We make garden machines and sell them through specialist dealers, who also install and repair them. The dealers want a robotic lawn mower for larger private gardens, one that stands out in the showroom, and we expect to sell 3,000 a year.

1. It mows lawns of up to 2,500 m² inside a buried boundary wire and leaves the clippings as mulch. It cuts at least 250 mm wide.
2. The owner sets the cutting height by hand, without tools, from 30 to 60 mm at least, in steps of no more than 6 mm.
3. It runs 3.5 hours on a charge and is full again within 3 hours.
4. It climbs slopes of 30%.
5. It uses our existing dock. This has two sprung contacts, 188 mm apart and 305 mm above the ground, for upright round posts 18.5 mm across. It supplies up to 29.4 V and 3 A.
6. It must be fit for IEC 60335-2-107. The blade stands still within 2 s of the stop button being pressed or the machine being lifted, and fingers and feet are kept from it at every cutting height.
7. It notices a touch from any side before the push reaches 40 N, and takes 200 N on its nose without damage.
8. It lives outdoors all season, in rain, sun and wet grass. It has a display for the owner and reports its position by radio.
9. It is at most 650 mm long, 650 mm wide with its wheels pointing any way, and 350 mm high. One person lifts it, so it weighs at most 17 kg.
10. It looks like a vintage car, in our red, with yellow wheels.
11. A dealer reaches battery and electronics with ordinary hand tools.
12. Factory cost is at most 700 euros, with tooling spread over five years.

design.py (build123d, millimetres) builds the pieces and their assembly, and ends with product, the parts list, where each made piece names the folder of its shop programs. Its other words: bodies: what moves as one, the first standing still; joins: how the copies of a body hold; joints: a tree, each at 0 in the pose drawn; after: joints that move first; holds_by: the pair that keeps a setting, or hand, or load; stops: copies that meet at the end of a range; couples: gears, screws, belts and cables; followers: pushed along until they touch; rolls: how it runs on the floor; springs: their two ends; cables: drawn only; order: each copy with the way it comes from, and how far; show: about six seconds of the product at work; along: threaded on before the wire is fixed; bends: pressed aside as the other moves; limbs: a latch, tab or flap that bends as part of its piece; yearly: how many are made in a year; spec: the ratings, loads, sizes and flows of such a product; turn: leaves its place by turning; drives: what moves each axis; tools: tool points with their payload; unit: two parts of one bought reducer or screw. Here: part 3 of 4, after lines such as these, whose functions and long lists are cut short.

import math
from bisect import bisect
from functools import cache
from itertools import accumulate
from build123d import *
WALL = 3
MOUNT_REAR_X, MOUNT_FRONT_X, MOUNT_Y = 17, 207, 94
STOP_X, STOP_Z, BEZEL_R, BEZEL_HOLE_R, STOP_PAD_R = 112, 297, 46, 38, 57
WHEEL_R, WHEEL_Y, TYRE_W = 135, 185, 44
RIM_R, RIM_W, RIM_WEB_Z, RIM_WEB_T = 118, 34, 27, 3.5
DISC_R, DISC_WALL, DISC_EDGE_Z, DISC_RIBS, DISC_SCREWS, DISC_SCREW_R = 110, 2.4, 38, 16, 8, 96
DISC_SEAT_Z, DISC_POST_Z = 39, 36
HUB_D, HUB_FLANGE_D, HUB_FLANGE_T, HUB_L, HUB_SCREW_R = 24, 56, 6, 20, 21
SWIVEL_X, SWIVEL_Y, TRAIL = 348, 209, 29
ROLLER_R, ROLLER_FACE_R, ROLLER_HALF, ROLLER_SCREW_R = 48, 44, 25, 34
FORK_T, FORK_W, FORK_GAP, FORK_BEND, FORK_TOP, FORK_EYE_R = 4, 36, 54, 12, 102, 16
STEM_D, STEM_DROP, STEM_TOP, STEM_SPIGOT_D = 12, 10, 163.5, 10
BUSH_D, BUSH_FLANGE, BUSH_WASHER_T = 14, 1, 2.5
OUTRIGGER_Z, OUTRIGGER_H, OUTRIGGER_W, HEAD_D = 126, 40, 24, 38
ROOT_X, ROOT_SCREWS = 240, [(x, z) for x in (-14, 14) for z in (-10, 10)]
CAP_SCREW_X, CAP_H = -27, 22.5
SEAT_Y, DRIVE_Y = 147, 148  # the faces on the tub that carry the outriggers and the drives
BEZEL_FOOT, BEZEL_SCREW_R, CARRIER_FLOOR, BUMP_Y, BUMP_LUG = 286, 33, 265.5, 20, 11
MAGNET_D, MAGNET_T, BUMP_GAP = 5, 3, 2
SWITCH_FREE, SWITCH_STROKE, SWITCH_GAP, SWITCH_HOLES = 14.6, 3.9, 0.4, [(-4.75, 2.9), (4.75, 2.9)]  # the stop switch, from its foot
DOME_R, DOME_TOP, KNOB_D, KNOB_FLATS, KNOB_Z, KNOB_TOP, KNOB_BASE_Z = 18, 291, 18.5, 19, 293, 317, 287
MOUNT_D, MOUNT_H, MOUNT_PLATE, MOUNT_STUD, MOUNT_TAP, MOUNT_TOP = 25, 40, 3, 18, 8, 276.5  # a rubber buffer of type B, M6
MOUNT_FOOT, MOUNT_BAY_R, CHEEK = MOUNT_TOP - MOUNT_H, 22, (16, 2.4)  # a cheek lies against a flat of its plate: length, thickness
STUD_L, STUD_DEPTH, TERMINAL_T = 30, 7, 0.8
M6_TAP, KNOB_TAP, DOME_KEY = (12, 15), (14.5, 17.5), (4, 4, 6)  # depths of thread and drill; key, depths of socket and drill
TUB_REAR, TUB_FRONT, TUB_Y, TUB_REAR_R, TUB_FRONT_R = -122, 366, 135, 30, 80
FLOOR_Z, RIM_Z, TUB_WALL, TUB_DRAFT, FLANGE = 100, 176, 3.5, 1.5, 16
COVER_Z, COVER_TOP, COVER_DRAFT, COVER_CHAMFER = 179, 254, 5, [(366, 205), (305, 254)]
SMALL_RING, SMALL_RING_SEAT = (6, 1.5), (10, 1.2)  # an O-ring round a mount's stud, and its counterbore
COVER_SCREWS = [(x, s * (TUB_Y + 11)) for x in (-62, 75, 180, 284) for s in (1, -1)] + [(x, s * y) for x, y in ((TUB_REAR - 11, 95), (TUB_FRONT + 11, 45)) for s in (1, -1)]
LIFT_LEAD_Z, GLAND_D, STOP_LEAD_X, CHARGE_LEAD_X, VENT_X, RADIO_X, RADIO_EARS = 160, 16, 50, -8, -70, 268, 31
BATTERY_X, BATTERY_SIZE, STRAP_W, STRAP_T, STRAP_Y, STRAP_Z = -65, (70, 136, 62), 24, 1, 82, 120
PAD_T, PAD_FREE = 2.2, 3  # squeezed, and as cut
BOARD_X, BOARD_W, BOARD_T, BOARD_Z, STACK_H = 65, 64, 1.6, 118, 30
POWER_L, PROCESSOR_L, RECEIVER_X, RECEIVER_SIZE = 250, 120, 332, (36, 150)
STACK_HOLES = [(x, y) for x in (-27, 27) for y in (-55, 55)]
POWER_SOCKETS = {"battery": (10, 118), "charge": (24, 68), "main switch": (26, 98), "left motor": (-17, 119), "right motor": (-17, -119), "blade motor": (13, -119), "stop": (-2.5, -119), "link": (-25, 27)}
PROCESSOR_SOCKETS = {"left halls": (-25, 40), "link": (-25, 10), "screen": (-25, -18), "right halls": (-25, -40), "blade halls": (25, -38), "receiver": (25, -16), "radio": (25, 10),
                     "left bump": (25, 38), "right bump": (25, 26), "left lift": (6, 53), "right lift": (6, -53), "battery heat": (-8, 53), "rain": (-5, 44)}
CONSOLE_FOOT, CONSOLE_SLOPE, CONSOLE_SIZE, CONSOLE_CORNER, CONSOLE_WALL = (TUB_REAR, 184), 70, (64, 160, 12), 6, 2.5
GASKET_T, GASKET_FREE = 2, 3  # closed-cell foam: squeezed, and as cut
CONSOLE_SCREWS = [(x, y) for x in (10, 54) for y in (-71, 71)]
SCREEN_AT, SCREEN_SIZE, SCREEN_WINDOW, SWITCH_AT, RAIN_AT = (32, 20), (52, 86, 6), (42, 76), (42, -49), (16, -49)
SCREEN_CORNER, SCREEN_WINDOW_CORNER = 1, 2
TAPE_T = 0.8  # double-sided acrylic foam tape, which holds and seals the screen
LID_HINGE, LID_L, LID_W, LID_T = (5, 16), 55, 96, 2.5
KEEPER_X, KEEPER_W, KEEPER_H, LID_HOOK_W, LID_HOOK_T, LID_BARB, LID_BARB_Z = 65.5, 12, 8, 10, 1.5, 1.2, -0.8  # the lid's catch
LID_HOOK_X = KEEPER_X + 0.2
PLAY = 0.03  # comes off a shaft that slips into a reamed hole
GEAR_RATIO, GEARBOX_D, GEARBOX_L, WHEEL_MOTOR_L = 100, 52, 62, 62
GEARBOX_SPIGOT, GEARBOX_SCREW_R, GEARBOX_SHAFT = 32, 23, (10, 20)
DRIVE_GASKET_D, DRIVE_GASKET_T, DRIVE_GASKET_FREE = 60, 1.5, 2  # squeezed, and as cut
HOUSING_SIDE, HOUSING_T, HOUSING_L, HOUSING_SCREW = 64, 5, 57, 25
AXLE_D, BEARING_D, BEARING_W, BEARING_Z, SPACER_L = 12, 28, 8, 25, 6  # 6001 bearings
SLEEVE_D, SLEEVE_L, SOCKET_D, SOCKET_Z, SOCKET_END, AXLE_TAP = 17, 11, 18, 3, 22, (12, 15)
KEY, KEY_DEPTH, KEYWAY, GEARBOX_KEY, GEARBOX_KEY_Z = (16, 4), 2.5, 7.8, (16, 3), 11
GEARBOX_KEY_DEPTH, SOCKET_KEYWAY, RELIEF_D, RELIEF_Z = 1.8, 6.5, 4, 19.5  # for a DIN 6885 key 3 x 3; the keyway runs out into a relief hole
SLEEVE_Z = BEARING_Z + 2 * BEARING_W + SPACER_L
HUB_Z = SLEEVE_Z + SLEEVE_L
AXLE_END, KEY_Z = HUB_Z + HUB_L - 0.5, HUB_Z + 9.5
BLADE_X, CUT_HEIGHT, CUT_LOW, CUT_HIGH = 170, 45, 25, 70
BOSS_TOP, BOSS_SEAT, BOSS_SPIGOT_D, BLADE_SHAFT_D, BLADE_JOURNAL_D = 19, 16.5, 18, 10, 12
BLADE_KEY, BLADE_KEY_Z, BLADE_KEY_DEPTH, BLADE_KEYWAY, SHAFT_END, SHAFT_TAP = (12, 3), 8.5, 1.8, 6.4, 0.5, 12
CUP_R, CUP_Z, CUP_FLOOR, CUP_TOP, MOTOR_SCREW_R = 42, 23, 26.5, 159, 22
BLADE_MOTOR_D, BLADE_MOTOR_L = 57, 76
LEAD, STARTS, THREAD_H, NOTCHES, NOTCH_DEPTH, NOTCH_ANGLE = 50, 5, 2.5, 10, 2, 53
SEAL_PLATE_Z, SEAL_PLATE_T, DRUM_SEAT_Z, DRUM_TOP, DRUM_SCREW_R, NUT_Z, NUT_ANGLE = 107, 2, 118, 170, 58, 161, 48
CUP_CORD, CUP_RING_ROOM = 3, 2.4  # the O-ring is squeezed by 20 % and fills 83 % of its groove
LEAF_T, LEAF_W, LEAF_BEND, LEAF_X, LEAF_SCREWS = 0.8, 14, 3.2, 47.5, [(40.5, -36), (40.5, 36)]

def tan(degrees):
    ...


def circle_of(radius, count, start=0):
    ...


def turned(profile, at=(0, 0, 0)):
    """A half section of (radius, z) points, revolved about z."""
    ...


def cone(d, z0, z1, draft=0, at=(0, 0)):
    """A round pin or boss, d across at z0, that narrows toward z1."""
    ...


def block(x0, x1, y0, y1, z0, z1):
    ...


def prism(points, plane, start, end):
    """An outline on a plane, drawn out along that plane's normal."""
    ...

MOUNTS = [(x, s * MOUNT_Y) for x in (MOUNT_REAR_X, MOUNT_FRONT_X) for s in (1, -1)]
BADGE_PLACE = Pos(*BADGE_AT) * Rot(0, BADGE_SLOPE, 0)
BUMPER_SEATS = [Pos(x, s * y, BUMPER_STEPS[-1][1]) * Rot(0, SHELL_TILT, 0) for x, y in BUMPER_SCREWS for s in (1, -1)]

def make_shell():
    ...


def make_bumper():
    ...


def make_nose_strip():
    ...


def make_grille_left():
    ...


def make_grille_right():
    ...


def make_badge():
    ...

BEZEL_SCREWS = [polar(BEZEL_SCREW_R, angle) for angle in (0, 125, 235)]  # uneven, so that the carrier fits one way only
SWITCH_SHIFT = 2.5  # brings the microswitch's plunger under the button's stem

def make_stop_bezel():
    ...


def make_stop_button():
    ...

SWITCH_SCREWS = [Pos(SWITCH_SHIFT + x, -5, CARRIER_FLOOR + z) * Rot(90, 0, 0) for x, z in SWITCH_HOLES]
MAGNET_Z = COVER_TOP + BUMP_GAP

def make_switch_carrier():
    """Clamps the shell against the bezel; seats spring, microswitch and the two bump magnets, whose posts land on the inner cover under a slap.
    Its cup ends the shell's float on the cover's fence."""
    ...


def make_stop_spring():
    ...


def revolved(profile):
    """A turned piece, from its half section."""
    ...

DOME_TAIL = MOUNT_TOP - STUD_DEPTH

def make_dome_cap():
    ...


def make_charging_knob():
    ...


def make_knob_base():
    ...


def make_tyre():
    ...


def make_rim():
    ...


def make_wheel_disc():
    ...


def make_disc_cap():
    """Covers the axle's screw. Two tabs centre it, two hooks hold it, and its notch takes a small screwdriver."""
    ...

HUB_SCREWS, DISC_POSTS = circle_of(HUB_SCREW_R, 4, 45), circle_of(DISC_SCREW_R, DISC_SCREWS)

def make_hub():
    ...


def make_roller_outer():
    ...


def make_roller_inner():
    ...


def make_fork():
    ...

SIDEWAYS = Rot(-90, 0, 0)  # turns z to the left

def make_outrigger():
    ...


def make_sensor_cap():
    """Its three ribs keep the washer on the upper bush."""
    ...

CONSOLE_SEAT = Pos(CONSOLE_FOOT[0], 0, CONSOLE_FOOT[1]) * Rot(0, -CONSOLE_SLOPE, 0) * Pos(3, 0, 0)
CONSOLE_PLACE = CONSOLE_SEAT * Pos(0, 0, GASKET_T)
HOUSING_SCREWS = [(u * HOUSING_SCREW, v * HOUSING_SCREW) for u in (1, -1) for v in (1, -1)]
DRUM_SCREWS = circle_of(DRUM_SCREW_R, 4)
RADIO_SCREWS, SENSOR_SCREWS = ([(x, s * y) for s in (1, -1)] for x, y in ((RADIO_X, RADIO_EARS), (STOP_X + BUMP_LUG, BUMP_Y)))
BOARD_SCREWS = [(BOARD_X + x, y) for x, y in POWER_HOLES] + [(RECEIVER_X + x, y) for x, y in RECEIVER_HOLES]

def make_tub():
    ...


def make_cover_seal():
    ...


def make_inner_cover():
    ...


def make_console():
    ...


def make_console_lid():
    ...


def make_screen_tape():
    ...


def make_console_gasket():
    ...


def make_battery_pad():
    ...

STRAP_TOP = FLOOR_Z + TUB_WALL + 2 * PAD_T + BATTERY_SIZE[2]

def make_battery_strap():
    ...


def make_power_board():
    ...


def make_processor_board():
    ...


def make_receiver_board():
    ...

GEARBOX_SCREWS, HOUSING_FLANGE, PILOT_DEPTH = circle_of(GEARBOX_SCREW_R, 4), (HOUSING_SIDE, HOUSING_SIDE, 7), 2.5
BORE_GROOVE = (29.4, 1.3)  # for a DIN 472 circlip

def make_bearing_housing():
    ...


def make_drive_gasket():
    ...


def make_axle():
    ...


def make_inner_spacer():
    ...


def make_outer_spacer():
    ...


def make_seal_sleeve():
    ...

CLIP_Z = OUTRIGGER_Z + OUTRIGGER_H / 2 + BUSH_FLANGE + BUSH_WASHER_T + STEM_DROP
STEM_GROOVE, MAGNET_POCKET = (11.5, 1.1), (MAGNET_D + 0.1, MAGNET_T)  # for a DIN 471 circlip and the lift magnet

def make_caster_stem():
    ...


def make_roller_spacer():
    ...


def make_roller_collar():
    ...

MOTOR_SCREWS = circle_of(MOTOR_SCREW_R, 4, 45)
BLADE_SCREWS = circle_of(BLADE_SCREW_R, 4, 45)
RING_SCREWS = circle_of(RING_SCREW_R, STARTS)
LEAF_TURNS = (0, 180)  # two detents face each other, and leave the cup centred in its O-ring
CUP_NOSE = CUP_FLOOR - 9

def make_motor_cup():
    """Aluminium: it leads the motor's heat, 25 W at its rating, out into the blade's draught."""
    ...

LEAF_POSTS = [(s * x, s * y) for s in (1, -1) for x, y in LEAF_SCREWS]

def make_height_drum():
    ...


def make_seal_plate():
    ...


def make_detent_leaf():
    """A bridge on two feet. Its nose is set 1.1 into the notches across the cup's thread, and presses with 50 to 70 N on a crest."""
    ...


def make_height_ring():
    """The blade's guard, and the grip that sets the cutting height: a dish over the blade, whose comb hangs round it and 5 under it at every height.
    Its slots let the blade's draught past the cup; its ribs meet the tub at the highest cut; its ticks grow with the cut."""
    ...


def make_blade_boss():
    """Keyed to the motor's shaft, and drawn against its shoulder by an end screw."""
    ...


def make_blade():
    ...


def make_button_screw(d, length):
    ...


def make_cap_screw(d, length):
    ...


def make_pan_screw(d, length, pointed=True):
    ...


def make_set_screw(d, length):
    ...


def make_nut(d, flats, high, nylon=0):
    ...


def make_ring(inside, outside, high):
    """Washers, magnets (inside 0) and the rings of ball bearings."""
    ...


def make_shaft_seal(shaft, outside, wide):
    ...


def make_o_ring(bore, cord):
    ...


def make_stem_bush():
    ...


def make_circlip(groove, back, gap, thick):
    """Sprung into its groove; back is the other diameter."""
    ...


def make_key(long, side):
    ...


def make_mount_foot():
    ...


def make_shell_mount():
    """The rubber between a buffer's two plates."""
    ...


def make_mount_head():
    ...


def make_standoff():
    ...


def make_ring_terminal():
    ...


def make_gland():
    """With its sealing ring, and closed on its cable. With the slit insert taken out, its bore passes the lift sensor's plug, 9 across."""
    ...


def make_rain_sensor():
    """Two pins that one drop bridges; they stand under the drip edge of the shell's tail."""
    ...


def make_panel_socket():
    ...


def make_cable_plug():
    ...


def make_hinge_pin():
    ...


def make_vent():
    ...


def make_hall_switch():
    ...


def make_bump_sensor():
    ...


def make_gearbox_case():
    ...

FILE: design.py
def make_gearbox_output():
    r, length = (GEARBOX_SHAFT[0] - PLAY) / 2, GEARBOX_SHAFT[1]
    with BuildPart() as output:
        add(turned([(0, length), (r - 0.5, length), (r, length - 0.5), (r, -12.1), (21, -12.1), (21, -36), (6.2, -36), (6.2, -26.9), (0, -26.9)]))
        with BuildSketch(Plane.YZ.offset(GEARBOX_SHAFT[0] / 2 - GEARBOX_KEY_DEPTH)):
            with Locations((0, GEARBOX_KEY_Z)):
                SlotOverall(GEARBOX_KEY[0], GEARBOX_KEY[1] - PLAY, rotation=90)
        extrude(amount=GEARBOX_KEY[1])
    return output.part


def make_wheel_stator():
    r, back = GEARBOX_D / 2 - 0.3, -GEARBOX_L - WHEEL_MOTOR_L
    return revolved([(3.05, -GEARBOX_L), (r, -GEARBOX_L), (r, back + 2), (r - 2, back), (0, back), (0, back + 4), (3.05, back + 4), (3.05, back + 12), (13.5, back + 12), (13.5, -GEARBOX_L - 8), (3.05, -GEARBOX_L - 8)])


def make_wheel_rotor():
    back = -GEARBOX_L - WHEEL_MOTOR_L
    return revolved([(0, -27), (6, -27), (6, 5 - GEARBOX_L), (3, 5 - GEARBOX_L), (3, -GEARBOX_L - 8.1), (13, -GEARBOX_L - 8.1), (13, back + 12.1), (3, back + 12.1), (3, back + 5), (0, back + 5)])


def make_blade_stator():
    r, top, shaft = BLADE_MOTOR_D / 2, CUP_FLOOR + BLADE_MOTOR_L, BLADE_JOURNAL_D / 2 + 0.05
    with BuildPart() as stator:
        add(turned([(shaft, CUP_FLOOR), (r, CUP_FLOOR), (r, top - 2), (r - 2, top), (0, top), (0, top - 4), (shaft, top - 4), (shaft, top - 14), (15, top - 14), (15, CUP_FLOOR + 10), (shaft, CUP_FLOOR + 10)]))
        add([cone(4, CUP_FLOOR, CUP_FLOOR + 9, 0, at) for at in MOTOR_SCREWS], mode=Mode.SUBTRACT)
    return stator.part


def make_blade_rotor():
    top, r, journal = CUP_FLOOR + BLADE_MOTOR_L, (BLADE_SHAFT_D - PLAY) / 2, BLADE_JOURNAL_D / 2
    with BuildPart() as rotor:
        add(turned([(0, SHAFT_END + SHAFT_TAP), (2, SHAFT_END + SHAFT_TAP), (2, SHAFT_END), (r - 0.5, SHAFT_END), (r, SHAFT_END + 0.5), (r, BOSS_SEAT), (journal, BOSS_SEAT), (journal, CUP_FLOOR + 10.1),
                    (14.5, CUP_FLOOR + 10.1), (14.5, top - 14.1), (journal, top - 14.1), (journal, top - 5), (0, top - 5)]))
        with BuildSketch(Plane.YZ.offset(BLADE_SHAFT_D / 2 - BLADE_KEY_DEPTH)):
            with Locations((0, BLADE_KEY_Z)):
                SlotOverall(*BLADE_KEY, rotation=90)  # seat of a DIN 6885 key 3 x 3
        extrude(amount=3, mode=Mode.SUBTRACT)
    return rotor.part


def make_battery():
    """Seven cells in series and three in parallel, between holders, under their protection board."""
    long, wide, high = BATTERY_SIZE
    with BuildPart() as pack:
        add(block(-long / 2, long / 2, -wide / 2, wide / 2, 0, high))
        add(block(8 - long / 2, long / 2 - 8, -wide, wide, 1.5, high - 3.5), mode=Mode.SUBTRACT)
        with Locations(Location((0, 0, 30), (0, 90, 0))):
            with GridLocations(18.8, 18.8, 3, 7):
                Cylinder(18.3 / 2, long - 5)
    return pack.part


def make_screen():
    with BuildPart() as screen:
        with BuildSketch():
            RectangleRounded(*SCREEN_SIZE[:2], SCREEN_CORNER)
        extrude(amount=-SCREEN_SIZE[2])
    return screen.part


def make_radio():
    with BuildPart() as radio:
        Box(50, 48, 12, align=(Align.CENTER, Align.CENTER, Align.MIN))
        fillet(radio.edges().filter_by(Axis.Z), 3)
        with BuildSketch():
            SlotCenterToCenter(2 * RADIO_EARS, 10, rotation=90)
            with GridLocations(1, 2 * RADIO_EARS, 1, 2):
                Circle(3.2 / 2, mode=Mode.SUBTRACT)
        extrude(amount=1.5)
        add(block(-26, 26, -25, 25, 11, 13), mode=Mode.SUBTRACT)
    return radio.part


def make_microswitch_case():
    with BuildPart() as case:
        add(block(-9.9, 9.9, -3.2, 3.2, 0, 10.2))
        add([block(x - 0.25, x + 0.25, -1.6, 1.6, -6.4, 0) for x in (-8, 0.8, 8)])
        add(cone(2.9, 4.8, 11, 0, (-SWITCH_SHIFT, 0)), mode=Mode.SUBTRACT)
        add([Pos(x, 0, z) * SIDEWAYS * cone(2.35, -4, 4) for x, z in SWITCH_HOLES], mode=Mode.SUBTRACT)
    return case.part


def make_microswitch_plunger():
    return revolved([(0, 8.8), (1.4, 8.8), (1.4, SWITCH_FREE - 0.4), (1, SWITCH_FREE), (0, SWITCH_FREE)])


def make_main_switch_body():
    wing = [(8.8, -CONSOLE_WALL), (10.6, -CONSOLE_WALL), (9.7, -13), (8.8, -13)]
    with BuildPart() as case:
        add(turned([(0, -14), (9.85, -14), (9.85, 0), (11.5, 0), (11.5, 1.2), (10.7, 2), (0, 2)]))
        add([prism([(s * r, z) for r, z in wing], Plane.XZ, -2.5, 2.5) for s in (1, -1)])
        add([block(-2.4, 2.4, y - 0.4, y + 0.4, -22, -14) for y in (-3.5, 3.5)])
        Sphere(8.4, mode=Mode.SUBTRACT)
    return case.part


def make_main_switch_rocker():
    with BuildPart() as rocker:
        Sphere(8.3)
        add(prism([(-9, -4), (9, -4), (9, 5), (0, 1.8), (-9, 1.8)], Plane.YZ, -9, 9), mode=Mode.INTERSECT)
    return rocker.part


# ---------------------------------------------------------------- Places

SIDES = (1, -1)  # left, right
UPENDED = Rot(180, 0, 0)
DRIVES = [Pos(0, s * DRIVE_Y, WHEEL_R) * Rot(-90 * s, 0, 0) for s in SIDES]
WHEELS = [Pos(0, s * WHEEL_Y, WHEEL_R) * Rot(-90 * s, 0, 0) for s in SIDES]
CASTERS = [Pos(SWIVEL_X, s * SWIVEL_Y, 0) for s in SIDES]
ROLLERS = [caster * Pos(-TRAIL, 0, ROLLER_R) * Rot(-90 * s, 0, 0) for caster, s in zip(CASTERS, SIDES)]
ROOTS = [Pos(ROOT_X, s * (SEAT_Y + 3.5), OUTRIGGER_Z) * Rot(-90 * s, 0, 0) for s in SIDES]
HEAD_TOP, HEAD_FOOT = OUTRIGGER_Z + OUTRIGGER_H / 2, OUTRIGGER_Z - OUTRIGGER_H / 2
FORK_SIDE = FORK_GAP / 2 + FORK_T
WELL, CUTTER, STOP = Pos(BLADE_X, 0, 0), Pos(BLADE_X, 0, CUT_HEIGHT), Pos(STOP_X, 0, 0)
ROOF_Z, PACK_Z, PROCESSOR_Z = COVER_TOP - WALL, FLOOR_Z + TUB_WALL + PAD_T, BOARD_Z + BOARD_T + STACK_H
GLANDS = [Pos(ROOT_X, s * (TUB_Y - (RIM_Z - LIFT_LEAD_Z) * tan(TUB_DRAFT)), LIFT_LEAD_Z) * Rot(-s * (90 + TUB_DRAFT), 0, 0) for s in SIDES]
STOP_SOCKET, CHARGE_SOCKET = Pos(STOP_LEAD_X, 0, COVER_TOP) * Rot(0, 0, -90), Pos(CHARGE_LEAD_X, 0, COVER_TOP) * Rot(0, 0, 180)
LID_AXIS = (CONSOLE_PLACE * Pos(LID_HINGE[0], 0, LID_HINGE[1])).position
SCREEN_PLACE = CONSOLE_PLACE * Pos(*SCREEN_AT, CONSOLE_SIZE[2] - CONSOLE_WALL - TAPE_T)
SWITCH_PLACE = CONSOLE_PLACE * Pos(*SWITCH_AT, CONSOLE_SIZE[2])
RAIN_PLACE = CONSOLE_PLACE * Pos(*RAIN_AT, CONSOLE_SIZE[2])
WASHER_Z = MOUNT_FOOT - WALL - 1.6

if __name__ == "__main__":
    tyre, rim, wheel_disc, disc_cap, hub = make_tyre(), make_rim(), make_wheel_disc(), make_disc_cap(), make_hub()
    housing, drive_gasket, axle = make_bearing_housing(), make_drive_gasket(), make_axle()
    inner_spacer, outer_spacer, seal_sleeve = make_inner_spacer(), make_outer_spacer(), make_seal_sleeve()
    gearbox_case, gearbox_output, wheel_stator, wheel_rotor = make_gearbox_case(), make_gearbox_output(), make_wheel_stator(), make_wheel_rotor()
    outrigger, sensor_cap, stem, fork = make_outrigger(), make_sensor_cap(), make_caster_stem(), make_fork()
    roller_outer, roller_inner, roller_spacer, roller_collar = make_roller_outer(), make_roller_inner(), make_roller_spacer(), make_roller_collar()
    mount_foot, shell_mount, mount_head, stud, detent_leaf = make_mount_foot(), make_shell_mount(), make_mount_head(), make_set_screw(6, STUD_L), make_detent_leaf()
    panel_socket, socket_nut, cable_plug, screw_m4_short = make_panel_socket(), make_nut(10, 12, 2.5), make_cable_plug(), make_button_screw(4, 10)
    dome_cap, knob, knob_base, battery_pad = make_dome_cap(), make_charging_knob(), make_knob_base(), make_battery_pad()
    screw_42x16, screw_42x13, screw_35x13, screw_35x32, screw_29x95 = (make_pan_screw(*size) for size in ((4.2, 16), (4.2, 13), (3.5, 13), (3.5, 32), (2.9, 9.5)))
    screw_m3, screw_m4, screw_m4_button = make_pan_screw(3, 6, False), make_cap_screw(4, 12), make_button_screw(4, 12)
    screw_m5x8, screw_m5x10, screw_m6, bolt_m8 = (make_button_screw(*size) for size in ((5, 8), (5, 10), (6, 12), (8, 80)))
    wheel_ring_in, wheel_ring_out = make_ring(AXLE_D, 17.1, BEARING_W), make_ring(17.5, BEARING_D, BEARING_W)
    roller_ring_in, roller_ring_out = make_ring(8, 12.5, 7), make_ring(12.9, 22, 7)
    axle_seal, key, bore_clip, stem_clip = make_shaft_seal(SLEEVE_D, BEARING_D, 7), make_key(*KEY), make_circlip(BORE_GROOVE[0], 24, 5.4, 1.2), make_circlip(STEM_GROOVE[0], 15.4, 3.3, 1)
    hub_washer, large_washer, eye_washer, nut_washer = (make_ring(*size) for size in ((5.3, 15, 1), (6.4, 18, 1.6), (8.4, 24, 2), (8.4, 16, 1.6)))
    bush_washer, bonded_seal, small_ring, magnet = make_ring(13, 24, BUSH_WASHER_T), make_ring(4.5, 7, 1), make_o_ring(*SMALL_RING), make_ring(0, MAGNET_D, MAGNET_T)
    nut_m6, thin_nut, nut_m8, gland_nut = make_nut(6, 10, 5.2, 1.8), make_nut(6, 10, 3), make_nut(8, 13, 6.8, 2.4), make_nut(GLAND_D, 22, 5)
    stem_bush, standoff, terminal, gland, hall_switch = make_stem_bush(), make_standoff(), make_ring_terminal(), make_gland(), make_hall_switch()
    bump_sensor, hinge_pin, screw_22x13 = make_bump_sensor(), make_hinge_pin(), make_pan_screw(2.2, 13)
    bearing_seats = [drive * Pos(0, 0, z) for drive in DRIVES for z in (BEARING_Z, SLEEVE_Z - BEARING_W)]
    roller_seats = [roller * Pos(0, 0, z) for roller in ROLLERS for z in (ROLLER_HALF - 7, -ROLLER_HALF)]

    assembly = Compound(children=[
        Location() * make_tub(),  # Tub-1
        Location() * make_cover_seal(),  # Cover seal-1
        Location() * make_inner_cover(),  # Inner cover-1
        *[Pos(*at, COVER_Z + WALL) * screw_42x16 for at in COVER_SCREWS],  # Cover screw
        *[place * gland for place in GLANDS],  # Gland
        *[place * Pos(0, 0, -TUB_WALL) * UPENDED * gland_nut for place in GLANDS],  # Gland nut
        STOP_SOCKET * panel_socket,  # Stop socket-1
        STOP_SOCKET * Pos(0, 0, -WALL) * UPENDED * socket_nut,  # Stop socket nut-1
        STOP_SOCKET * Pos(0, 0, -3.5) * cable_plug,  # Stop plug-1
        CHARGE_SOCKET * panel_socket,  # Charge socket-1
        CHARGE_SOCKET * Pos(0, 0, -WALL) * UPENDED * socket_nut,  # Charge socket nut-1
        CHARGE_SOCKET * Pos(0, 0, -3.5) * cable_plug,  # Charge plug-1
        Pos(VENT_X, 0, COVER_TOP) * make_vent(),  # Vent-1
        *[drive * gearbox_case for drive in DRIVES],  # Gearbox case
        *[drive * gearbox_output for drive in DRIVES],  # Gearbox output
        *[drive * wheel_stator for drive in DRIVES],  # Wheel motor stator
        *[drive * wheel_rotor for drive in DRIVES],  # Wheel motor rotor
        *[drive * housing for drive in DRIVES],  # Bearing housing
        *[drive * Pos(0, 0, -DRIVE_GASKET_FREE) * drive_gasket for drive in DRIVES],  # Drive gasket
        *[drive * Pos(*at, HOUSING_T) * bonded_seal for drive in DRIVES for at in GEARBOX_SCREWS],  # Gearbox screw seal
        *[drive * Pos(*at, HOUSING_T + 1) * screw_m4 for drive in DRIVES for at in GEARBOX_SCREWS],  # Gearbox screw
        *[drive * Pos(*at, HOUSING_T) * screw_42x16 for drive in DRIVES for at in HOUSING_SCREWS],  # Housing screw
        *[drive * axle for drive in DRIVES],  # Axle
        *[seat * wheel_ring_in for seat in bearing_seats],  # Wheel bearing inner
        *[seat * wheel_ring_out for seat in bearing_seats],  # Wheel bearing outer
        *[drive * Pos(0, 0, BEARING_Z + BEARING_W) * inner_spacer for drive in DRIVES],  # Inner spacer
        *[drive * Pos(0, 0, BEARING_Z + BEARING_W) * outer_spacer for drive in DRIVES],  # Outer spacer
        *[drive * Pos(0, 0, SLEEVE_Z + 0.05) * bore_clip for drive in DRIVES],  # Bore circlip
        *[drive * Pos(0, 0, SLEEVE_Z) * seal_sleeve for drive in DRIVES],  # Seal sleeve
        *[drive * Pos(0, 0, HOUSING_L - 0.5) * UPENDED * axle_seal for drive in DRIVES],  # Axle seal
        *[drive * Pos(AXLE_D / 2 - KEY_DEPTH, 0, KEY_Z) * Rot(0, 90, 0) * key for drive in DRIVES],  # Hub key
        *[drive * Pos(0, 0, HUB_Z) * hub for drive in DRIVES],  # Hub
        *[drive * Pos(0, 0, HUB_Z + HUB_L) * hub_washer for drive in DRIVES],  # Hub washer
        *[drive * Pos(0, 0, HUB_Z + HUB_L + 1) * screw_m5x10 for drive in DRIVES],  # Axle screw
        *[wheel * rim for wheel in WHEELS],  # Rim
        *[wheel * Pos(*at, RIM_WEB_Z + RIM_WEB_T) * screw_m5x10 for wheel in WHEELS for at in HUB_SCREWS],  # Rim screw
        *[wheel * tyre for wheel in WHEELS],  # Tyre
        *[wheel * wheel_disc for wheel in WHEELS],  # Wheel disc
        *[wheel * disc_cap for wheel in WHEELS],  # Disc cap
        *[wheel * Pos(*at, DISC_SEAT_Z) * screw_35x13 for wheel in WHEELS for at in DISC_POSTS],  # Disc screw
        *[caster * Pos(0, 0, OUTRIGGER_Z) * turn * outrigger for caster, turn in zip(CASTERS, (Location(), UPENDED))],  # Outrigger
        *[root * Pos(*at) * screw_42x16 for root in ROOTS for at in ROOT_SCREWS],  # Outrigger screw
        *[caster * end * stem_bush for caster in CASTERS for end in (Pos(0, 0, HEAD_TOP), Pos(0, 0, HEAD_FOOT) * UPENDED)],  # Stem bush
        *[caster * Pos(0, 0, HEAD_TOP + BUSH_FLANGE) * bush_washer for caster in CASTERS],  # Bush washer
        *[caster * Pos(0, 0, HEAD_TOP) * sensor_cap for caster in CASTERS],  # Sensor cap
        *[caster * Pos(CAP_SCREW_X, 0, HEAD_TOP + 3) * screw_35x13 for caster in CASTERS],  # Cap screw

        *[caster * Pos(0, 0, STEM_TOP + 2) * hall_switch for caster in CASTERS],  # Lift sensor
        *[caster * stem for caster in CASTERS],  # Caster stem
        *[caster * Pos(0, 0, CLIP_Z) * stem_clip for caster in CASTERS],  # Stem circlip
        *[caster * Pos(0, 0, STEM_TOP - MAGNET_T) * magnet for caster in CASTERS],  # Lift magnet
        *[caster * fork for caster in CASTERS],  # Fork
        *[caster * Pos(0, 0, FORK_TOP - FORK_T - 1.6) * large_washer for caster in CASTERS],  # Stem washer
        *[caster * Pos(0, 0, FORK_TOP - FORK_T - 1.6) * UPENDED * screw_m6 for caster in CASTERS],  # Stem screw
        *[roller * roller_outer for roller in ROLLERS],  # Roller outer half
        *[roller * UPENDED * roller_inner for roller in ROLLERS],  # Roller inner half
        *[roller * Pos(*at, ROLLER_HALF - WALL) * screw_35x32 for roller in ROLLERS for at in circle_of(ROLLER_SCREW_R, 4)],  # Roller screw
        *[seat * roller_ring_in for seat in roller_seats],  # Roller bearing inner
        *[seat * roller_ring_out for seat in roller_seats],  # Roller bearing outer
        *[roller * Pos(0, 0, 7 - ROLLER_HALF) * roller_spacer for roller in ROLLERS],  # Roller spacer
        *[roller * Pos(0, 0, z) * roller_collar for roller in ROLLERS for z in (ROLLER_HALF, -FORK_GAP / 2)],  # Roller collar
        *[roller * Pos(0, 0, FORK_SIDE) * eye_washer for roller in ROLLERS],  # Bolt washer
        *[roller * Pos(0, 0, FORK_SIDE + 2) * bolt_m8 for roller in ROLLERS],  # Roller bolt
        *[roller * Pos(0, 0, -FORK_SIDE - 1.6) * nut_washer for roller in ROLLERS],  # Nut washer
        *[roller * Pos(0, 0, -FORK_SIDE - 1.6) * UPENDED * nut_m8 for roller in ROLLERS],  # Roller nut
        WELL * Pos(0, 0, (FLOOR_Z + TUB_WALL + SEAL_PLATE_Z) / 2) * make_o_ring(2 * CUP_R, CUP_CORD),  # Cup O ring-1
        WELL * Pos(0, 0, SEAL_PLATE_Z) * make_seal_plate(),  # Seal plate-1
        WELL * make_height_drum(),  # Height drum-1
        *[WELL * Pos(*at, DRUM_SEAT_Z + WALL) * screw_42x13 for at in DRUM_SCREWS],  # Drum screw
        *[WELL * Rot(0, 0, turn) * detent_leaf for turn in LEAF_TURNS],  # Detent leaf
        *[WELL * Pos(*at, DRUM_TOP + LEAF_T) * screw_29x95 for at in LEAF_POSTS],  # Leaf screw
        CUTTER * make_motor_cup(),  # Motor cup-1
        CUTTER * make_height_ring(),  # Height ring-1
        *[CUTTER * Pos(*at, CUP_Z - WALL) * UPENDED * screw_m4_short for at in RING_SCREWS],  # Ring screw
        CUTTER * Pos(0, 0, CUP_NOSE) * make_shaft_seal(BLADE_JOURNAL_D, 22, 7),  # Blade seal-1
        *[CUTTER * Pos(*at, CUP_Z - 1) * bonded_seal for at in MOTOR_SCREWS],  # Motor screw seal
        CUTTER * make_blade_stator(),  # Blade motor stator-1
        CUTTER * make_blade_rotor(),  # Blade motor rotor-1
        *[CUTTER * Pos(*at, CUP_Z - 1) * UPENDED * screw_m4_button for at in MOTOR_SCREWS],  # Motor screw
        CUTTER * make_blade_boss(),  # Blade boss-1
        CUTTER * Pos(BLADE_SHAFT_D / 2 - BLADE_KEY_DEPTH, 0, BLADE_KEY_Z) * Rot(0, 90, 0) * make_key(*BLADE_KEY),  # Blade key-1
        CUTTER * UPENDED * make_ring(4.3, 15, 1.5),  # Boss washer-1
        CUTTER * Pos(0, 0, -1.5) * UPENDED * screw_m4_button,  # Boss screw-1
        CUTTER * make_blade(),  # Blade-1
        *[CUTTER * Pos(*at) * UPENDED * screw_m5x8 for at in BLADE_SCREWS],  # Blade screw
        *[Pos(BATTERY_X, 0, z) * battery_pad for z in (PACK_Z - PAD_T, STRAP_TOP - PAD_T)],  # Battery pad
        Pos(BATTERY_X, 0, PACK_Z) * make_battery(),  # Battery-1
        Pos(BATTERY_X, 0, 0) * make_battery_strap(),  # Battery strap-1
        *[Pos(BATTERY_X, s * STRAP_Y, STRAP_Z + STRAP_T) * screw_42x13 for s in SIDES],  # Strap screw
        Pos(BOARD_X, 0, BOARD_Z) * make_power_board(),  # Power board-1
        Pos(BOARD_X, 0, PROCESSOR_Z) * make_processor_board(),  # Processor board-1
        Pos(RECEIVER_X, 0, BOARD_Z) * make_receiver_board(),  # Receiver board-1
        *[Pos(*at, BOARD_Z + BOARD_T) * screw_29x95 for at in BOARD_SCREWS],  # Board screw
        *[Pos(BOARD_X + x, y, BOARD_Z + BOARD_T) * standoff for x, y in STACK_HOLES],  # Standoff
        *[Pos(BOARD_X + x, y) * end * screw_m3 for end in (Pos(0, 0, BOARD_Z) * UPENDED, Pos(0, 0, PROCESSOR_Z + BOARD_T)) for x, y in STACK_HOLES],  # Standoff screw
        Pos(RADIO_X, 0, ROOF_Z - 11.5) * make_radio(),  # Radio module-1
        *[Pos(*at, ROOF_Z - 11.5) * UPENDED * screw_29x95 for at in RADIO_SCREWS],  # Radio screw
        *[STOP * Pos(0, s * BUMP_Y, ROOF_Z) * UPENDED * bump_sensor for s in SIDES],  # Bump sensor
        *[Pos(*at, ROOF_Z - 11.5) * UPENDED * screw_29x95 for at in SENSOR_SCREWS],  # Sensor screw
        CONSOLE_SEAT * Pos(0, 0, (GASKET_T - GASKET_FREE) / 2) * make_console_gasket(),  # Console gasket-1
        CONSOLE_PLACE * make_console(),  # Console-1
        *[CONSOLE_SEAT * Pos(*at, -WALL) * UPENDED * screw_35x13 for at in CONSOLE_SCREWS],  # Console screw
        SCREEN_PLACE * make_screen_tape(),  # Screen tape-1
        SCREEN_PLACE * make_screen(),  # Touch screen-1
        SWITCH_PLACE * make_main_switch_body(),  # Main switch body-1
        SWITCH_PLACE * make_main_switch_rocker(),  # Main switch rocker-1
        RAIN_PLACE * make_rain_sensor(),  # Rain sensor-1
        RAIN_PLACE * Pos(0, 0, -CONSOLE_WALL) * UPENDED * socket_nut,  # Rain sensor nut-1
        CONSOLE_PLACE * make_console_lid(),  # Console lid-1
        *[Pos(LID_AXIS.X, SCREEN_AT[1] + s * (LID_W / 2 + 4.6), LID_AXIS.Z) * Rot(-90 * s, 0, 0) * hinge_pin for s in SIDES],  # Hinge pin
        *[Pos(*at) * mount_foot for at in MOUNTS],  # Mount foot
        *[Pos(*at) * shell_mount for at in MOUNTS],  # Shell mount
        *[Pos(*at) * mount_head for at in MOUNTS],  # Mount head
        *[Pos(*at, MOUNT_FOOT - SMALL_RING_SEAT[1] / 2) * small_ring for at in MOUNTS],  # Post O ring
        *[Pos(*at, WASHER_Z) * large_washer for at in MOUNTS],  # Post washer
        *[Pos(*at, WASHER_Z) * UPENDED * nut_m6 for at in MOUNTS],  # Post nut
        *[Pos(*at, MOUNT_TOP - STUD_DEPTH + STUD_L) * stud for at in MOUNTS[:2]],  # Charging stud
        *[Pos(*at, MOUNT_TOP + TERMINAL_T) * Rot(0, 180, 0) * terminal for at in MOUNTS[:2]],  # Ring terminal
        *[Pos(*at, MOUNT_TOP + TERMINAL_T) * thin_nut for at in MOUNTS[:2]],  # Terminal nut
        *[Pos(*at) * knob_base for at in MOUNTS[:2]],  # Knob base
        *[Pos(*at) * knob for at in MOUNTS[:2]],  # Charging knob
        *[Pos(*at) * dome_cap for at in MOUNTS[2:]],  # Dome cap
        Location() * make_shell(),  # Shell-1
        Location() * make_bumper(),  # Bumper-1
        *[seat * Pos(0, 0, -1) * UPENDED * screw_42x16 for seat in BUMPER_SEATS],  # Bumper screw
        Location() * make_nose_strip(),  # Nose strip-1
        Location() * make_grille_left(),  # Left grille-1
        Location() * make_grille_right(),  # Right grille-1
        BADGE_PLACE * make_badge(),  # Badge-1
        STOP * make_stop_bezel(),  # Stop bezel-1
        STOP * make_stop_button(),  # Stop button-1
        STOP * Pos(0, 0, CARRIER_FLOOR) * make_stop_spring(),  # Stop spring-1
        STOP * make_switch_carrier(),  # Switch carrier-1
        *[STOP * Pos(*at, BEZEL_FOOT - 2.5) * UPENDED * screw_29x95 for at in BEZEL_SCREWS],  # Carrier screw
        STOP * Pos(SWITCH_SHIFT, 0, CARRIER_FLOOR) * make_microswitch_case(),  # Stop switch case-1
        STOP * Pos(0, 0, CARRIER_FLOOR) * make_microswitch_plunger(),  # Stop switch plunger-1
        *[STOP * place * screw_22x13 for place in SWITCH_SCREWS],  # Switch screw
        *[STOP * Pos(0, s * BUMP_Y, MAGNET_Z) * magnet for s in SIDES],  # Bump magnet
    ])


# ---------------------------------------------------------------- Product

RED, YELLOW, BLACK, STAINLESS = "#ee3412 plastic", "#ecb60c plastic", "black plastic", "stainless steel"
GEARMOTOR = "planetary gearbox 52 mm, 100:1, 6 N m, with brushless motor 24 V 30 W 3600 rpm and Hall sensors, leads out of its end cap"
BLADE_MOTOR = "brushless motor 57 x 76, 24 V 100 W 2900 rpm, with ball bearings, Hall sensors and thermistor, shaft 12 stepped to 10 with keyway and M4 end thread"
BUFFER = "rubber buffer mount 25 x 40 M6, stud 18 mm and tapped hole, hexagon stainless plates, 45 Shore A, 4.3 N/mm in shear"
RAIN_SENSOR = "potted rain sensor, two stainless pins, 3.3 V, panel mount on M10 x 0.75 with its seal and nut, lead and plug"
MICROSWITCH = "sealed long-travel subminiature microswitch 20 x 10 x 6.4, 5 A 250 V, switches at 1.2 of 3.9 mm, solder"
GLAND = "cable gland M16 x 1.5, long thread, with slit insert for cable 4 mm, nylon, IP68, with sealing ring and locknut"
PANEL_SOCKET, CHARGE_PANEL_SOCKET = (f"sealed M8 panel socket, {pins}, front mount on M10 x 0.75 with its nut" for pins in ("3 pins, 60 V 3 A", "4 pins, 30 V 4 A"))
PATCH = " with locking patch"
MAIN_SWITCH = "sealed round rocker switch, hole 20, on-off, 10 A 250 V"
HALL_SWITCH = {"bought": "potted Hall switch 8 x 10, 5 V, on at 20 mT and off at 15, with lead and plug", "material": "pbt", "finish": "grey plastic", "grams": 4}
UP, DOWN, AHEAD, BACK = [0, 0, 1], [0, 0, -1], [1, 0, 0], [-1, 0, 0]
OUTWARD, INWARD = list(CONSOLE_SEAT.z_axis.direction), list(-CONSOLE_SEAT.z_axis.direction)
NAMED_SIDES = (("left", 1, 0), ("right", -1, 1))
FLANGE_EDGE = Vector(TUB_REAR - FLANGE - 2.3, 0, COVER_Z + WALL) - LID_AXIS
LID_FACE = LID_HINGE[1] - CONSOLE_SIZE[2] - LID_T  # the open lid lies with this face on the edge of the cover's flange
LID_OPEN = round(math.degrees(math.atan2(FLANGE_EDGE.Z, FLANGE_EDGE.X) + math.asin(LID_FACE / FLANGE_EDGE.length)) + 360 - CONSOLE_SLOPE, 1)
LID_HOOK_ROOT, LID_HOOK_BEND = (CONSOLE_PLACE * Pos(LID_HOOK_X + LID_HOOK_T / 2, SCREEN_AT[1], CONSOLE_SIZE[2] - 1)).position, 6


def made(name, material, finish, **more):
    return {name: {"folder": name.lower().replace(" ", "_"), "material": material, "finish": finish, **more}}


def standard(size, *names, finish=STAINLESS, **more):
    return {name: {"bought": size, "finish": finish, **more} for name in names}


def thread(male, d, pitch, z0, z1, at=(0, 0)):
    return {"male": male, "d": d, "pitch": pitch, "from": [*at, z0], "to": [*at, z1]}


def copies(name, count, side=0):
    """The copies of a piece; of one side's, if each side has count of them."""
    return [f"{name}-{side * count + k + 1}" for k in range(count)]


def firsts(*names, side=0):
    return [f"{name}-{side + 1}" for name in names]


def put(what, way=None, travel=40, **more):
    return {"put": [what] if isinstance(what, str) else what, **({"from": way, "travel": travel} if way else {}), **more}


def lead(d, colour, leaves, arrives, *points):
    """A cable through points (x, y, z), on the chassis unless a body is named first."""
    stations = [(p[0], Vector(p[1])) if isinstance(p[0], str) else ("chassis", Vector(p)) for p in points]
    ways = [Vector(leaves), *((b - a).normalized() + (c - b).normalized() for (_, a), (_, b), (_, c) in zip(stations, stations[1:], stations[2:])), Vector(arrives)]
    return {"d": d, "finish": f"{colour} plastic", "through": [[on, list(at), list(way.normalized())] for (on, at), way in zip(stations, ways)]}


def on_power(name, up=0, pin=0):
    return BOARD_X + POWER_SOCKETS[name][0] + pin, POWER_SOCKETS[name][1], BOARD_Z + BOARD_T + up


def on_processor(name, up=0, pin=0):
    return BOARD_X + PROCESSOR_SOCKETS[name][0], PROCESSOR_SOCKETS[name][1] + pin, PROCESSOR_Z + BOARD_T + up


def drive_steps(side, s, k):
    out, inward, one = [0, s, 0], [0, -s, 0], lambda *names: firsts(*names, side=k)
    bearing = lambda n: [f"Wheel bearing {ring}-{2 * k + n}" for ring in ("inner", "outer")]
    return [
        {"group": f"{side} drive", "steps": [
            put(one("Bearing housing")), put(bearing(1), out, 60), put(one("Outer spacer"), out, 60), put(one("Inner spacer"), out, 60), put(bearing(2), out, 60), put(one("Bore circlip"), out),
            put(one("Axle"), inward, 90), put(one("Seal sleeve"), out), put(one("Axle seal"), out), put(one("Hub key"), AHEAD, 20),
            put(one("Gearbox case", "Gearbox output", "Wheel motor stator", "Wheel motor rotor"), inward), put(copies("Gearbox screw seal", 4, k), out, 60), put(copies("Gearbox screw", 4, k), out, 80),
            put(one("Drive gasket"), inward, 130)]},
        put(f"@{side} drive", out, 140), put(copies("Housing screw", 4, k), out, 80)]


def caster_steps(side, s, k):
    out, inward, one = [0, s, 0], [0, -s, 0], lambda *names: firsts(*names, side=k)
    bearing = lambda n: [f"Roller bearing {ring}-{2 * k + n}" for ring in ("inner", "outer")]
    return [
        {"group": f"{side} roller", "steps": [
            put(one("Roller inner half")), put(bearing(2), inward, 20), put(one("Roller outer half"), out), put(copies("Roller screw", 4, k), out),
            put(one("Roller spacer"), out, 50), put(bearing(1), out, 20)]},
        {"group": f"{side} caster", "steps": [
            put(one("Fork")), put(one("Caster stem"), UP, 20), put(one("Stem washer"), DOWN, 70), put(one("Stem screw"), DOWN, 80), put(one("Lift magnet"), UP, 10),
            put(f"@{side} roller", DOWN, 80), put(copies("Roller collar", 2, k), DOWN, 60), put(one("Bolt washer"), out, 10), put(one("Roller bolt"), out, 90),
            put(one("Nut washer"), inward, 20), put(one("Roller nut"), inward, 20)]},
        {"group": f"{side} outrigger", "steps": [
            put(one("Outrigger")), put(f"Stem bush-{2 * k + 1}", UP, 20), put(f"Stem bush-{2 * k + 2}", DOWN, 20), put(f"@{side} caster", DOWN, 70),
            put(one("Bush washer"), UP, 20), put(one("Stem circlip"), UP, 10), put(one("Sensor cap"), UP, 25), put(one("Cap screw"), UP), put(one("Lift sensor"), UP, 15)]},
        put(one("Gland"), out, 15), put(one("Gland nut"), inward, 15), put(f"@{side} outrigger", out), put(copies("Outrigger screw", 4, k), out, 90)]


def wheel_steps(side, s, k):
    out, one = [0, s, 0], lambda *names: firsts(*names, side=k)
    return [
        put(one("Hub"), out), put(one("Hub washer"), out, 10), put(one("Axle screw"), out, 20),
        {"group": f"{side} rim", "steps": [put(one("Rim")), put(one("Tyre"), out, 50)]},
        put(f"@{side} rim", out, 60), put(copies("Rim screw", 4, k), out), put(one("Wheel disc"), out, 20), put(copies("Disc screw", DISC_SCREWS, k), out, 25),
        put(one("Disc cap"), out, 15)]


def side_bodies(side, s, k):
    one = lambda *names: firsts(*names, side=k)
    return {
        f"{side} wheel": one("Gearbox output", "Axle", "Inner spacer", "Seal sleeve", "Hub key", "Hub", "Hub washer", "Axle screw", "Rim", "Tyre", "Wheel disc", "Disc cap")
        + copies("Wheel bearing inner", 2, k) + copies("Rim screw", 4, k) + copies("Disc screw", DISC_SCREWS, k),
        f"{side} rotor": one("Wheel motor rotor"),
        f"{side} caster": one("Caster stem", "Stem circlip", "Lift magnet", "Fork", "Stem washer", "Stem screw", "Roller spacer", "Bolt washer", "Roller bolt", "Nut washer", "Roller nut")
        + copies("Roller bearing inner", 2, k) + copies("Roller collar", 2, k),
        f"{side} roller": one("Roller outer half", "Roller inner half") + copies("Roller screw", 4, k) + copies("Roller bearing outer", 2, k)}


def side_joints(side, s, k):
    return [
        {"name": f"{side} wheel", "type": "hinge", "on": "chassis", "moves": f"{side} wheel", "at": [0, s * (DRIVE_Y + 36), WHEEL_R], "axis": [0, 1, 0]},
        {"name": f"{side} rotor", "type": "hinge", "on": "chassis", "moves": f"{side} rotor", "at": [0, s * (DRIVE_Y - 90), WHEEL_R], "axis": [0, 1, 0]},
        {"name": f"{side} swivel", "type": "turn-slide", "on": "chassis", "moves": f"{side} caster", "at": [SWIVEL_X, s * SWIVEL_Y, OUTRIGGER_Z], "axis": UP,
         "range": {"slide": [-STEM_DROP, 0], "turn": [-180, 180]}, "lifted": True, "holds_by": "load"},
        {"name": f"{side} roller", "type": "hinge", "on": f"{side} caster", "moves": f"{side} roller", "at": [SWIVEL_X - TRAIL, s * SWIVEL_Y, ROLLER_R], "axis": [0, 1, 0]}]


def side_joins(side, s, k):
    pair = lambda a, b, how: [f"{a}-{k + 1}", f"{b}-{k + 1}", how]
    return [
        *([ring, f"Bearing housing-{k + 1}", "press"] for ring in copies("Wheel bearing outer", 2, k)), *([ring, f"Axle-{k + 1}", "press"] for ring in copies("Wheel bearing inner", 2, k)),
        pair("Axle seal", "Bearing housing", "press"), pair("Seal sleeve", "Axle", "glue"),  # retaining compound shuts the way under the sleeve
        pair("Disc cap", "Wheel disc", "snap"), pair("Tyre", "Rim", "press"),  # stretched on, and clamped at its lip by the disc
        *([stem_bush, f"Outrigger-{k + 1}", "press"] for stem_bush in copies("Stem bush", 2, k)), pair("Lift magnet", "Caster stem", "glue"), pair("Lift sensor", "Sensor cap", "glue"),
        [f"Roller bearing outer-{2 * k + 1}", f"Roller outer half-{k + 1}", "press"], [f"Roller bearing outer-{2 * k + 2}", f"Roller inner half-{k + 1}", "press"],
        [f"Bump magnet-{k + 1}", "Switch carrier-1", "glue"], [f"Hinge pin-{k + 1}", "Console lid-1", "press"]]


def side_leads(side, s, k):
    motor_end, terminal = s * (DRIVE_Y - GEARBOX_L - WHEEL_MOTOR_L), (MOUNT_REAR_X - 23.5, s * MOUNT_Y, MOUNT_TOP + TERMINAL_T - 2)
    return [
        lead(4.5, "yellow", [0, -s, 0], DOWN, (14, motor_end, WHEEL_R + 8), (14, s * 9, 160), (14, s * 26, 180), (24, s * 80, 180), (42, s * 112, 168), on_power(f"{side} motor", 24), on_power(f"{side} motor")),
        lead(3, "grey", [0, -s, 0], DOWN, (0, motor_end, WHEEL_R + 16), (0, s * 10, 168), (8, s * 18, 188), (30, s * 36, 185), on_processor(f"{side} halls", 16), on_processor(f"{side} halls")),
        lead(4, "black", UP, DOWN, (SWIVEL_X, s * SWIVEL_Y, STEM_TOP + 12), (330, s * 204, 188), (290, s * 194, 174), (256, s * 188, 163), (ROOT_X, s * 171, LIFT_LEAD_Z), (ROOT_X, s * 158, LIFT_LEAD_Z),
             (ROOT_X, s * 133, LIFT_LEAD_Z), (ROOT_X, s * 120, LIFT_LEAD_Z), (220, s * 102, 162), (130, s * 96, 172), (88, s * 64, 182), on_processor(f"{side} lift", 16), on_processor(f"{side} lift")),
        lead(2.5, "black", DOWN, DOWN, (STOP_X, s * BUMP_Y, ROOF_Z - 11.5), (114, s * 34, 216), (150, s * 72, 208), (206, s * 88, 200), (204, s * 114, 194), (140, s * 104, 192), (98, s * 50 + 6, 198),
             on_processor(f"{side} bump", 22), on_processor(f"{side} bump")),
        lead(2.4, "red" if s > 0 else "black", BACK, AHEAD, ("shell", terminal), (-26, s * 96, 272), (-54, s * 74, 266), (-60, s * 28, 267), (CHARGE_LEAD_X - 36, s * 3, COVER_TOP + 15.5),
             (CHARGE_LEAD_X - 24, s * 1.3, COVER_TOP + 15.5))]


def each_side(make):
    return [item for named in NAMED_SIDES for item in make(*named)]


MOTOR_TOP = CUT_HEIGHT + CUP_FLOOR + BLADE_MOTOR_L

product = {
    "name": "Robotic lawn mower",
    "yearly": 3000,
    "pieces": {
        **made("Shell", "ASA", RED), **made("Bumper", "ASA", BLACK), **made("Nose strip", "rubber EPDM", "black rubber"),
        **made("Left grille", "ASA", "#dcdcd8 plastic"), **made("Right grille", "ASA", "#dcdcd8 plastic"), **made("Badge", "acrylic", "#cc2412 plastic"),
        **made("Stop bezel", "ASA", "#5c5c5e plastic"), **made("Stop button", "ASA", "#dc2820 plastic"), **made("Switch carrier", "ASA", BLACK),
        **made("Stop spring", "stainless steel 304", STAINLESS),
        **made("Dome cap", "stainless steel 303", "polished stainless steel", threads=[thread(True, 6, 1, DOME_TAIL, MOUNT_TOP + 0.5)]),
        **made("Charging knob", "stainless steel 303", "polished stainless steel", threads=[thread(False, 6, 1, KNOB_BASE_Z, KNOB_BASE_Z + KNOB_TAP[0])]),
        **made("Knob base", "PA6-GF30", BLACK),
        **made("Tub", "PP-GF30", BLACK), **made("Inner cover", "PP-GF30", "#2c2c2e plastic"), **made("Cover seal", "foam", "dark grey foam"),
        **made("Console", "ASA", "#3c3c3e plastic"), **made("Console lid", "ASA", RED), **made("Console gasket", "foam", "dark grey foam"), **made("Screen tape", "foam", "dark grey foam"),
        **made("Battery pad", "foam", "dark grey foam"), **made("Battery strap", "stainless steel 304", STAINLESS),
        **made("Power board", "FR4", "green"), **made("Processor board", "FR4", "green"), **made("Receiver board", "FR4", "green"),
        **made("Bearing housing", "aluminium A380", "aluminium"), **made("Drive gasket", "rubber EPDM", "black rubber"), **made("Axle", "stainless steel 303", STAINLESS),
        **made("Inner spacer", "stainless steel 303", STAINLESS), **made("Outer spacer", "aluminium 6061-T6", "aluminium"), **made("Seal sleeve", "stainless steel 303", STAINLESS),
        **made("Hub", "aluminium 6061-T6", "aluminium"), **made("Rim", "PP-GF30", BLACK), **made("Tyre", "rubber NR", "black rubber"), **made("Wheel disc", "ASA", YELLOW),
        **made("Disc cap", "ASA", YELLOW),
        **made("Outrigger", "PA6-GF30", BLACK), **made("Sensor cap", "ASA", BLACK), **made("Caster stem", "stainless steel 303", STAINLESS), **made("Fork", "stainless steel 304", STAINLESS),
        **made("Roller outer half", "PA6", "#303032 plastic"), **made("Roller inner half", "PA6", "#303032 plastic"),
        **made("Roller spacer", "aluminium 6061-T6", "aluminium"), **made("Roller collar", "stainless steel 303", STAINLESS),
        **made("Motor cup", "aluminium A380", "aluminium"), **made("Height drum", "PA6-GF30", "#4a4a4c plastic"), **made("Height ring", "PP-GF30", BLACK),
        **made("Seal plate", "stainless steel 304", STAINLESS), **made("Detent leaf", "stainless spring steel 301", STAINLESS, flexible=True),
        **made("Blade boss", "aluminium 6061-T6", "aluminium"), **made("Blade", "stainless steel 420", STAINLESS),
        "Gearbox case": {"bought": GEARMOTOR, "material": "steel", "finish": "zinc steel", "grams": 520, "threads": [thread(False, 4, 0.7, 0, -10, at) for at in GEARBOX_SCREWS]},
        "Gearbox output": {"bought": GEARMOTOR, "material": "steel", "finish": "bright steel", "grams": 190},
        "Wheel motor stator": {"bought": GEARMOTOR, "material": "steel", "finish": "black paint", "grams": 440},
        "Wheel motor rotor": {"bought": GEARMOTOR, "material": "steel", "finish": "bright steel", "grams": 150},
        "Blade motor stator": {"bought": BLADE_MOTOR, "material": "steel", "finish": "black paint", "grams": 730, "threads": [thread(False, 4, 0.7, CUP_FLOOR, CUP_FLOOR + 9, at) for at in MOTOR_SCREWS]},
        "Blade motor rotor": {"bought": BLADE_MOTOR, "material": "steel", "finish": "bright steel", "grams": 270, "threads": [thread(False, 4, 0.7, SHAFT_END, SHAFT_END + SHAFT_TAP)]},
        "Battery": {"bought": "lithium-ion battery pack 7S3P 18650, 25.9 V 7.5 Ah, with protection board, thermistor, lead and plug", "material": "pvc", "finish": "blue plastic", "grams": 1200},
        "Touch screen": {"bought": "touch screen module 3.5 inch, 86 x 52, serial, 5 V 0.8 W", "material": "glass", "finish": "#101820 plastic", "grams": 55},
        "Radio module": {"bought": "GPS, mobile network and Bluetooth module with antennas, serial, 5 V 1.5 W", "material": "ABS", "finish": "light grey plastic", "grams": 45},
        "Stop switch case": {"bought": MICROSWITCH, "material": "pbt", "finish": BLACK, "grams": 1.6},
        "Stop switch plunger": {"bought": MICROSWITCH, "material": "pbt", "finish": "red plastic", "grams": 0.02},
        "Main switch body": {"bought": MAIN_SWITCH, "material": "pa6", "finish": BLACK, "grams": 4.1},
        "Main switch rocker": {"bought": MAIN_SWITCH, "material": "pc", "finish": "red plastic", "grams": 1.6},
        "Lift sensor": HALL_SWITCH, "Bump sensor": {**HALL_SWITCH, "bought": "potted three-axis Hall sensor 8 x 10, 3.3 V, I2C, 130 mT, with lead, plug and a fixing lug"},
        "Mount foot": {"bought": BUFFER, "material": "stainless steel 304", "finish": STAINLESS, "grams": 17, "threads": [thread(True, 6, 1, MOUNT_FOOT - MOUNT_STUD, MOUNT_FOOT)]},
        "Shell mount": {"bought": BUFFER, "material": "rubber", "finish": "black rubber", "grams": 18},
        "Mount head": {"bought": BUFFER, "material": "stainless steel 304", "finish": STAINLESS, "grams": 15, "threads": [thread(False, 6, 1, MOUNT_TOP, MOUNT_TOP - MOUNT_TAP)]},
        **standard(RAIN_SENSOR, "Rain sensor", finish="grey plastic", material="pbt", grams=3, threads=[thread(True, 10, 0.75, -8, 0)]),
        **standard(RAIN_SENSOR, "Rain sensor nut", finish="nickel", material="brass, nickel plated", grams=1, threads=[thread(False, 10, 0.75, 0, 2.5)]),
        **standard("BEARING 6001-2RS", "Wheel bearing inner", "Wheel bearing outer"), **standard("BEARING 608-2RS", "Roller bearing inner", "Roller bearing outer"),
        **standard("rotary shaft seal 17 x 28 x 7, type A, nbr", "Axle seal", finish="black rubber", material="rubber", grams=7),
        **standard("rotary shaft seal 12 x 22 x 7, type A, nbr", "Blade seal", finish="black rubber", material="rubber", grams=4.4),
        **standard("ORING 84x3", "Cup O ring", finish="black rubber"),  # 50 Shore, greased
        **standard("ORING 6x1.5", "Post O ring", finish="black rubber"),
        **standard("flanged plain bush 12 x 14 x 12, flange 20, plastic", "Stem bush", finish="dark grey plastic", material="filled pa6 with solid lubricant", grams=0.94),
        **standard("bore circlip DIN 472 28 x 1.2, groove 29.4 x 1.3", "Bore circlip", finish="blackened spring steel", material="spring steel", grams=1.8, flexible=True),
        **standard("shaft circlip DIN 471 12 x 1, groove 11.5 x 1.1, stainless", "Stem circlip", material="stainless spring steel 301", grams=0.5, flexible=True),
        **standard("parallel key DIN6885 A 4 x 4 x 16, stainless", "Hub key", material="stainless steel 304", grams=1.9),
        **standard("parallel key DIN6885 A 3 x 3 x 12, stainless", "Blade key", material="stainless steel 304", grams=0.8),
        **standard("hexagon standoff M3 x 30, female-female, 5.5 across flats, brass", "Standoff", finish="brass", material="brass", grams=5.9,
                   threads=[thread(False, 3, 0.5, 0, 8), thread(False, 3, 0.5, STACK_H, STACK_H - 8)]),
        **standard("crimp ring terminal M6, long neck, 1.5-2.5 mm2", "Ring terminal", finish="tin", material="copper, tinned", grams=1.1),
        **standard(GLAND, "Gland", finish="black plastic", material="pa6", grams=7, threads=[thread(True, GLAND_D, 1.5, 0, -11)]),
        **standard(GLAND, "Gland nut", finish="black plastic", material="pa6", grams=1.3, threads=[thread(False, GLAND_D, 1.5, 0, 5)]),
        **standard(PANEL_SOCKET, "Stop socket", finish="nickel", material="brass, nickel plated", grams=6.2, threads=[thread(True, 10, 0.75, -12, 0), thread(False, 8, 1, -4, 3)]),
        **standard(PANEL_SOCKET, "Stop socket nut", finish="nickel", material="brass, nickel plated", grams=1, threads=[thread(False, 10, 0.75, 0, 2.5)]),
        **standard(CHARGE_PANEL_SOCKET, "Charge socket", finish="nickel", material="brass, nickel plated", grams=6.2, threads=[thread(True, 10, 0.75, -12, 0), thread(False, 8, 1, -4, 3)]),
        **standard(CHARGE_PANEL_SOCKET, "Charge socket nut", finish="nickel", material="brass, nickel plated", grams=1, threads=[thread(False, 10, 0.75, 0, 2.5)]),
        **standard("sealed M8 cable plug, angled, 4 pins, 30 V 4 A", "Charge plug", finish="black plastic", material="pa66", grams=5.9, threads=[thread(True, 8, 1, 0, 6.5)]),
        **standard("sealed M8 cable plug, angled, 3 pins, 60 V 3 A", "Stop plug", finish="black plastic", material="pa66", grams=5.9, threads=[thread(True, 8, 1, 0, 6.5)]),
        **standard("bonded seal M4, 4.5 x 7 x 1, stainless and nitrile", "Gearbox screw seal", "Motor screw seal", material="stainless steel 304", grams=0.15),
        **standard("grooved pin 3 x 8, round head, stainless, ISO 8746", "Hinge pin", material="stainless steel 303", grams=0.6),
        **standard("snap-in membrane vent for a 12 mm hole", "Vent", finish="grey plastic", material="pa6", grams=1.5),
        **standard("MAGNET 5x3", "Lift magnet", "Bump magnet", finish="nickel"), **standard("TAPPING 2.2x13", "Switch screw"),
        **standard("TAPPING 4.2x16", "Cover screw", "Housing screw", "Outrigger screw", "Bumper screw"), **standard("TAPPING 4.2x13", "Drum screw", "Strap screw"),
        **standard("TAPPING 3.5x13", "Disc screw", "Cap screw", "Console screw"), **standard("TAPPING 3.5x32", "Roller screw"),
        **standard("TAPPING 2.9x9.5", "Leaf screw", "Board screw", "Radio screw", "Sensor screw", "Carrier screw"), **standard("ISO7045 M3x6" + PATCH, "Standoff screw"),
        **standard("ISO4762 M4x12" + PATCH, "Gearbox screw"), **standard("ISO7380 M4x12" + PATCH, "Motor screw", "Boss screw"), **standard("ISO7380 M5x10" + PATCH, "Axle screw", "Rim screw"),
        **standard("ISO7380 M5x8" + PATCH, "Blade screw"), **standard("ISO7380 M6x12" + PATCH, "Stem screw"), **standard("ISO7380 M8x80", "Roller bolt"), **standard("ISO4026 M6x30" + PATCH, "Charging stud"),
        **standard("ISO7040 M6", "Post nut"), **standard("ISO7040 M8", "Roller nut"), **standard("ISO7380 M4x10" + PATCH, "Ring screw"),
        **standard("ISO4035 M6", "Terminal nut"), **standard("ISO7089 M8", "Nut washer"), **standard("ISO7089 M12", "Bush washer"),
        **standard("fender washer M4, 15 x 1.5, stainless", "Boss washer", material="stainless steel 304", grams=1.9),
        **standard("large washer ISO7093 M5, 15 x 1, stainless", "Hub washer", material="stainless steel 304", grams=1.2),
        **standard("large washer ISO7093 M6, 18 x 1.6, stainless", "Stem washer", "Post washer", material="stainless steel 304", grams=2.8),
        **standard("large washer ISO7093 M8, 24 x 2, stainless", "Bolt washer", material="stainless steel 304", grams=6.3),
    },
    "bodies": {
        "chassis": ["Tub-1"],
        **side_bodies(*NAMED_SIDES[0]), **side_bodies(*NAMED_SIDES[1]),
        "cup": firsts("Motor cup", "Height ring", "Blade seal", "Blade motor stator") + copies("Motor screw", 4) + copies("Motor screw seal", 4) + copies("Ring screw", STARTS),
        "blade": firsts("Blade motor rotor", "Blade key", "Blade boss", "Boss washer", "Boss screw", "Blade") + copies("Blade screw", 4),
        "mounts": copies("Shell mount", 4),
        "shell": firsts("Shell", "Bumper", "Nose strip", "Left grille", "Right grille", "Badge", "Stop bezel", "Stop spring", "Switch carrier", "Stop switch case")
        + copies("Bumper screw", 4) + copies("Carrier screw", 3) + copies("Switch screw", 2) + copies("Bump magnet", 2) + copies("Mount head", 4)
        + [copy for name in ("Dome cap", "Charging stud", "Ring terminal", "Terminal nut", "Knob base", "Charging knob") for copy in copies(name, 2)],
        "button": ["Stop button-1"], "plunger": ["Stop switch plunger-1"], "lid": ["Console lid-1", *copies("Hinge pin", 2)], "rocker": ["Main switch rocker-1"],
    },
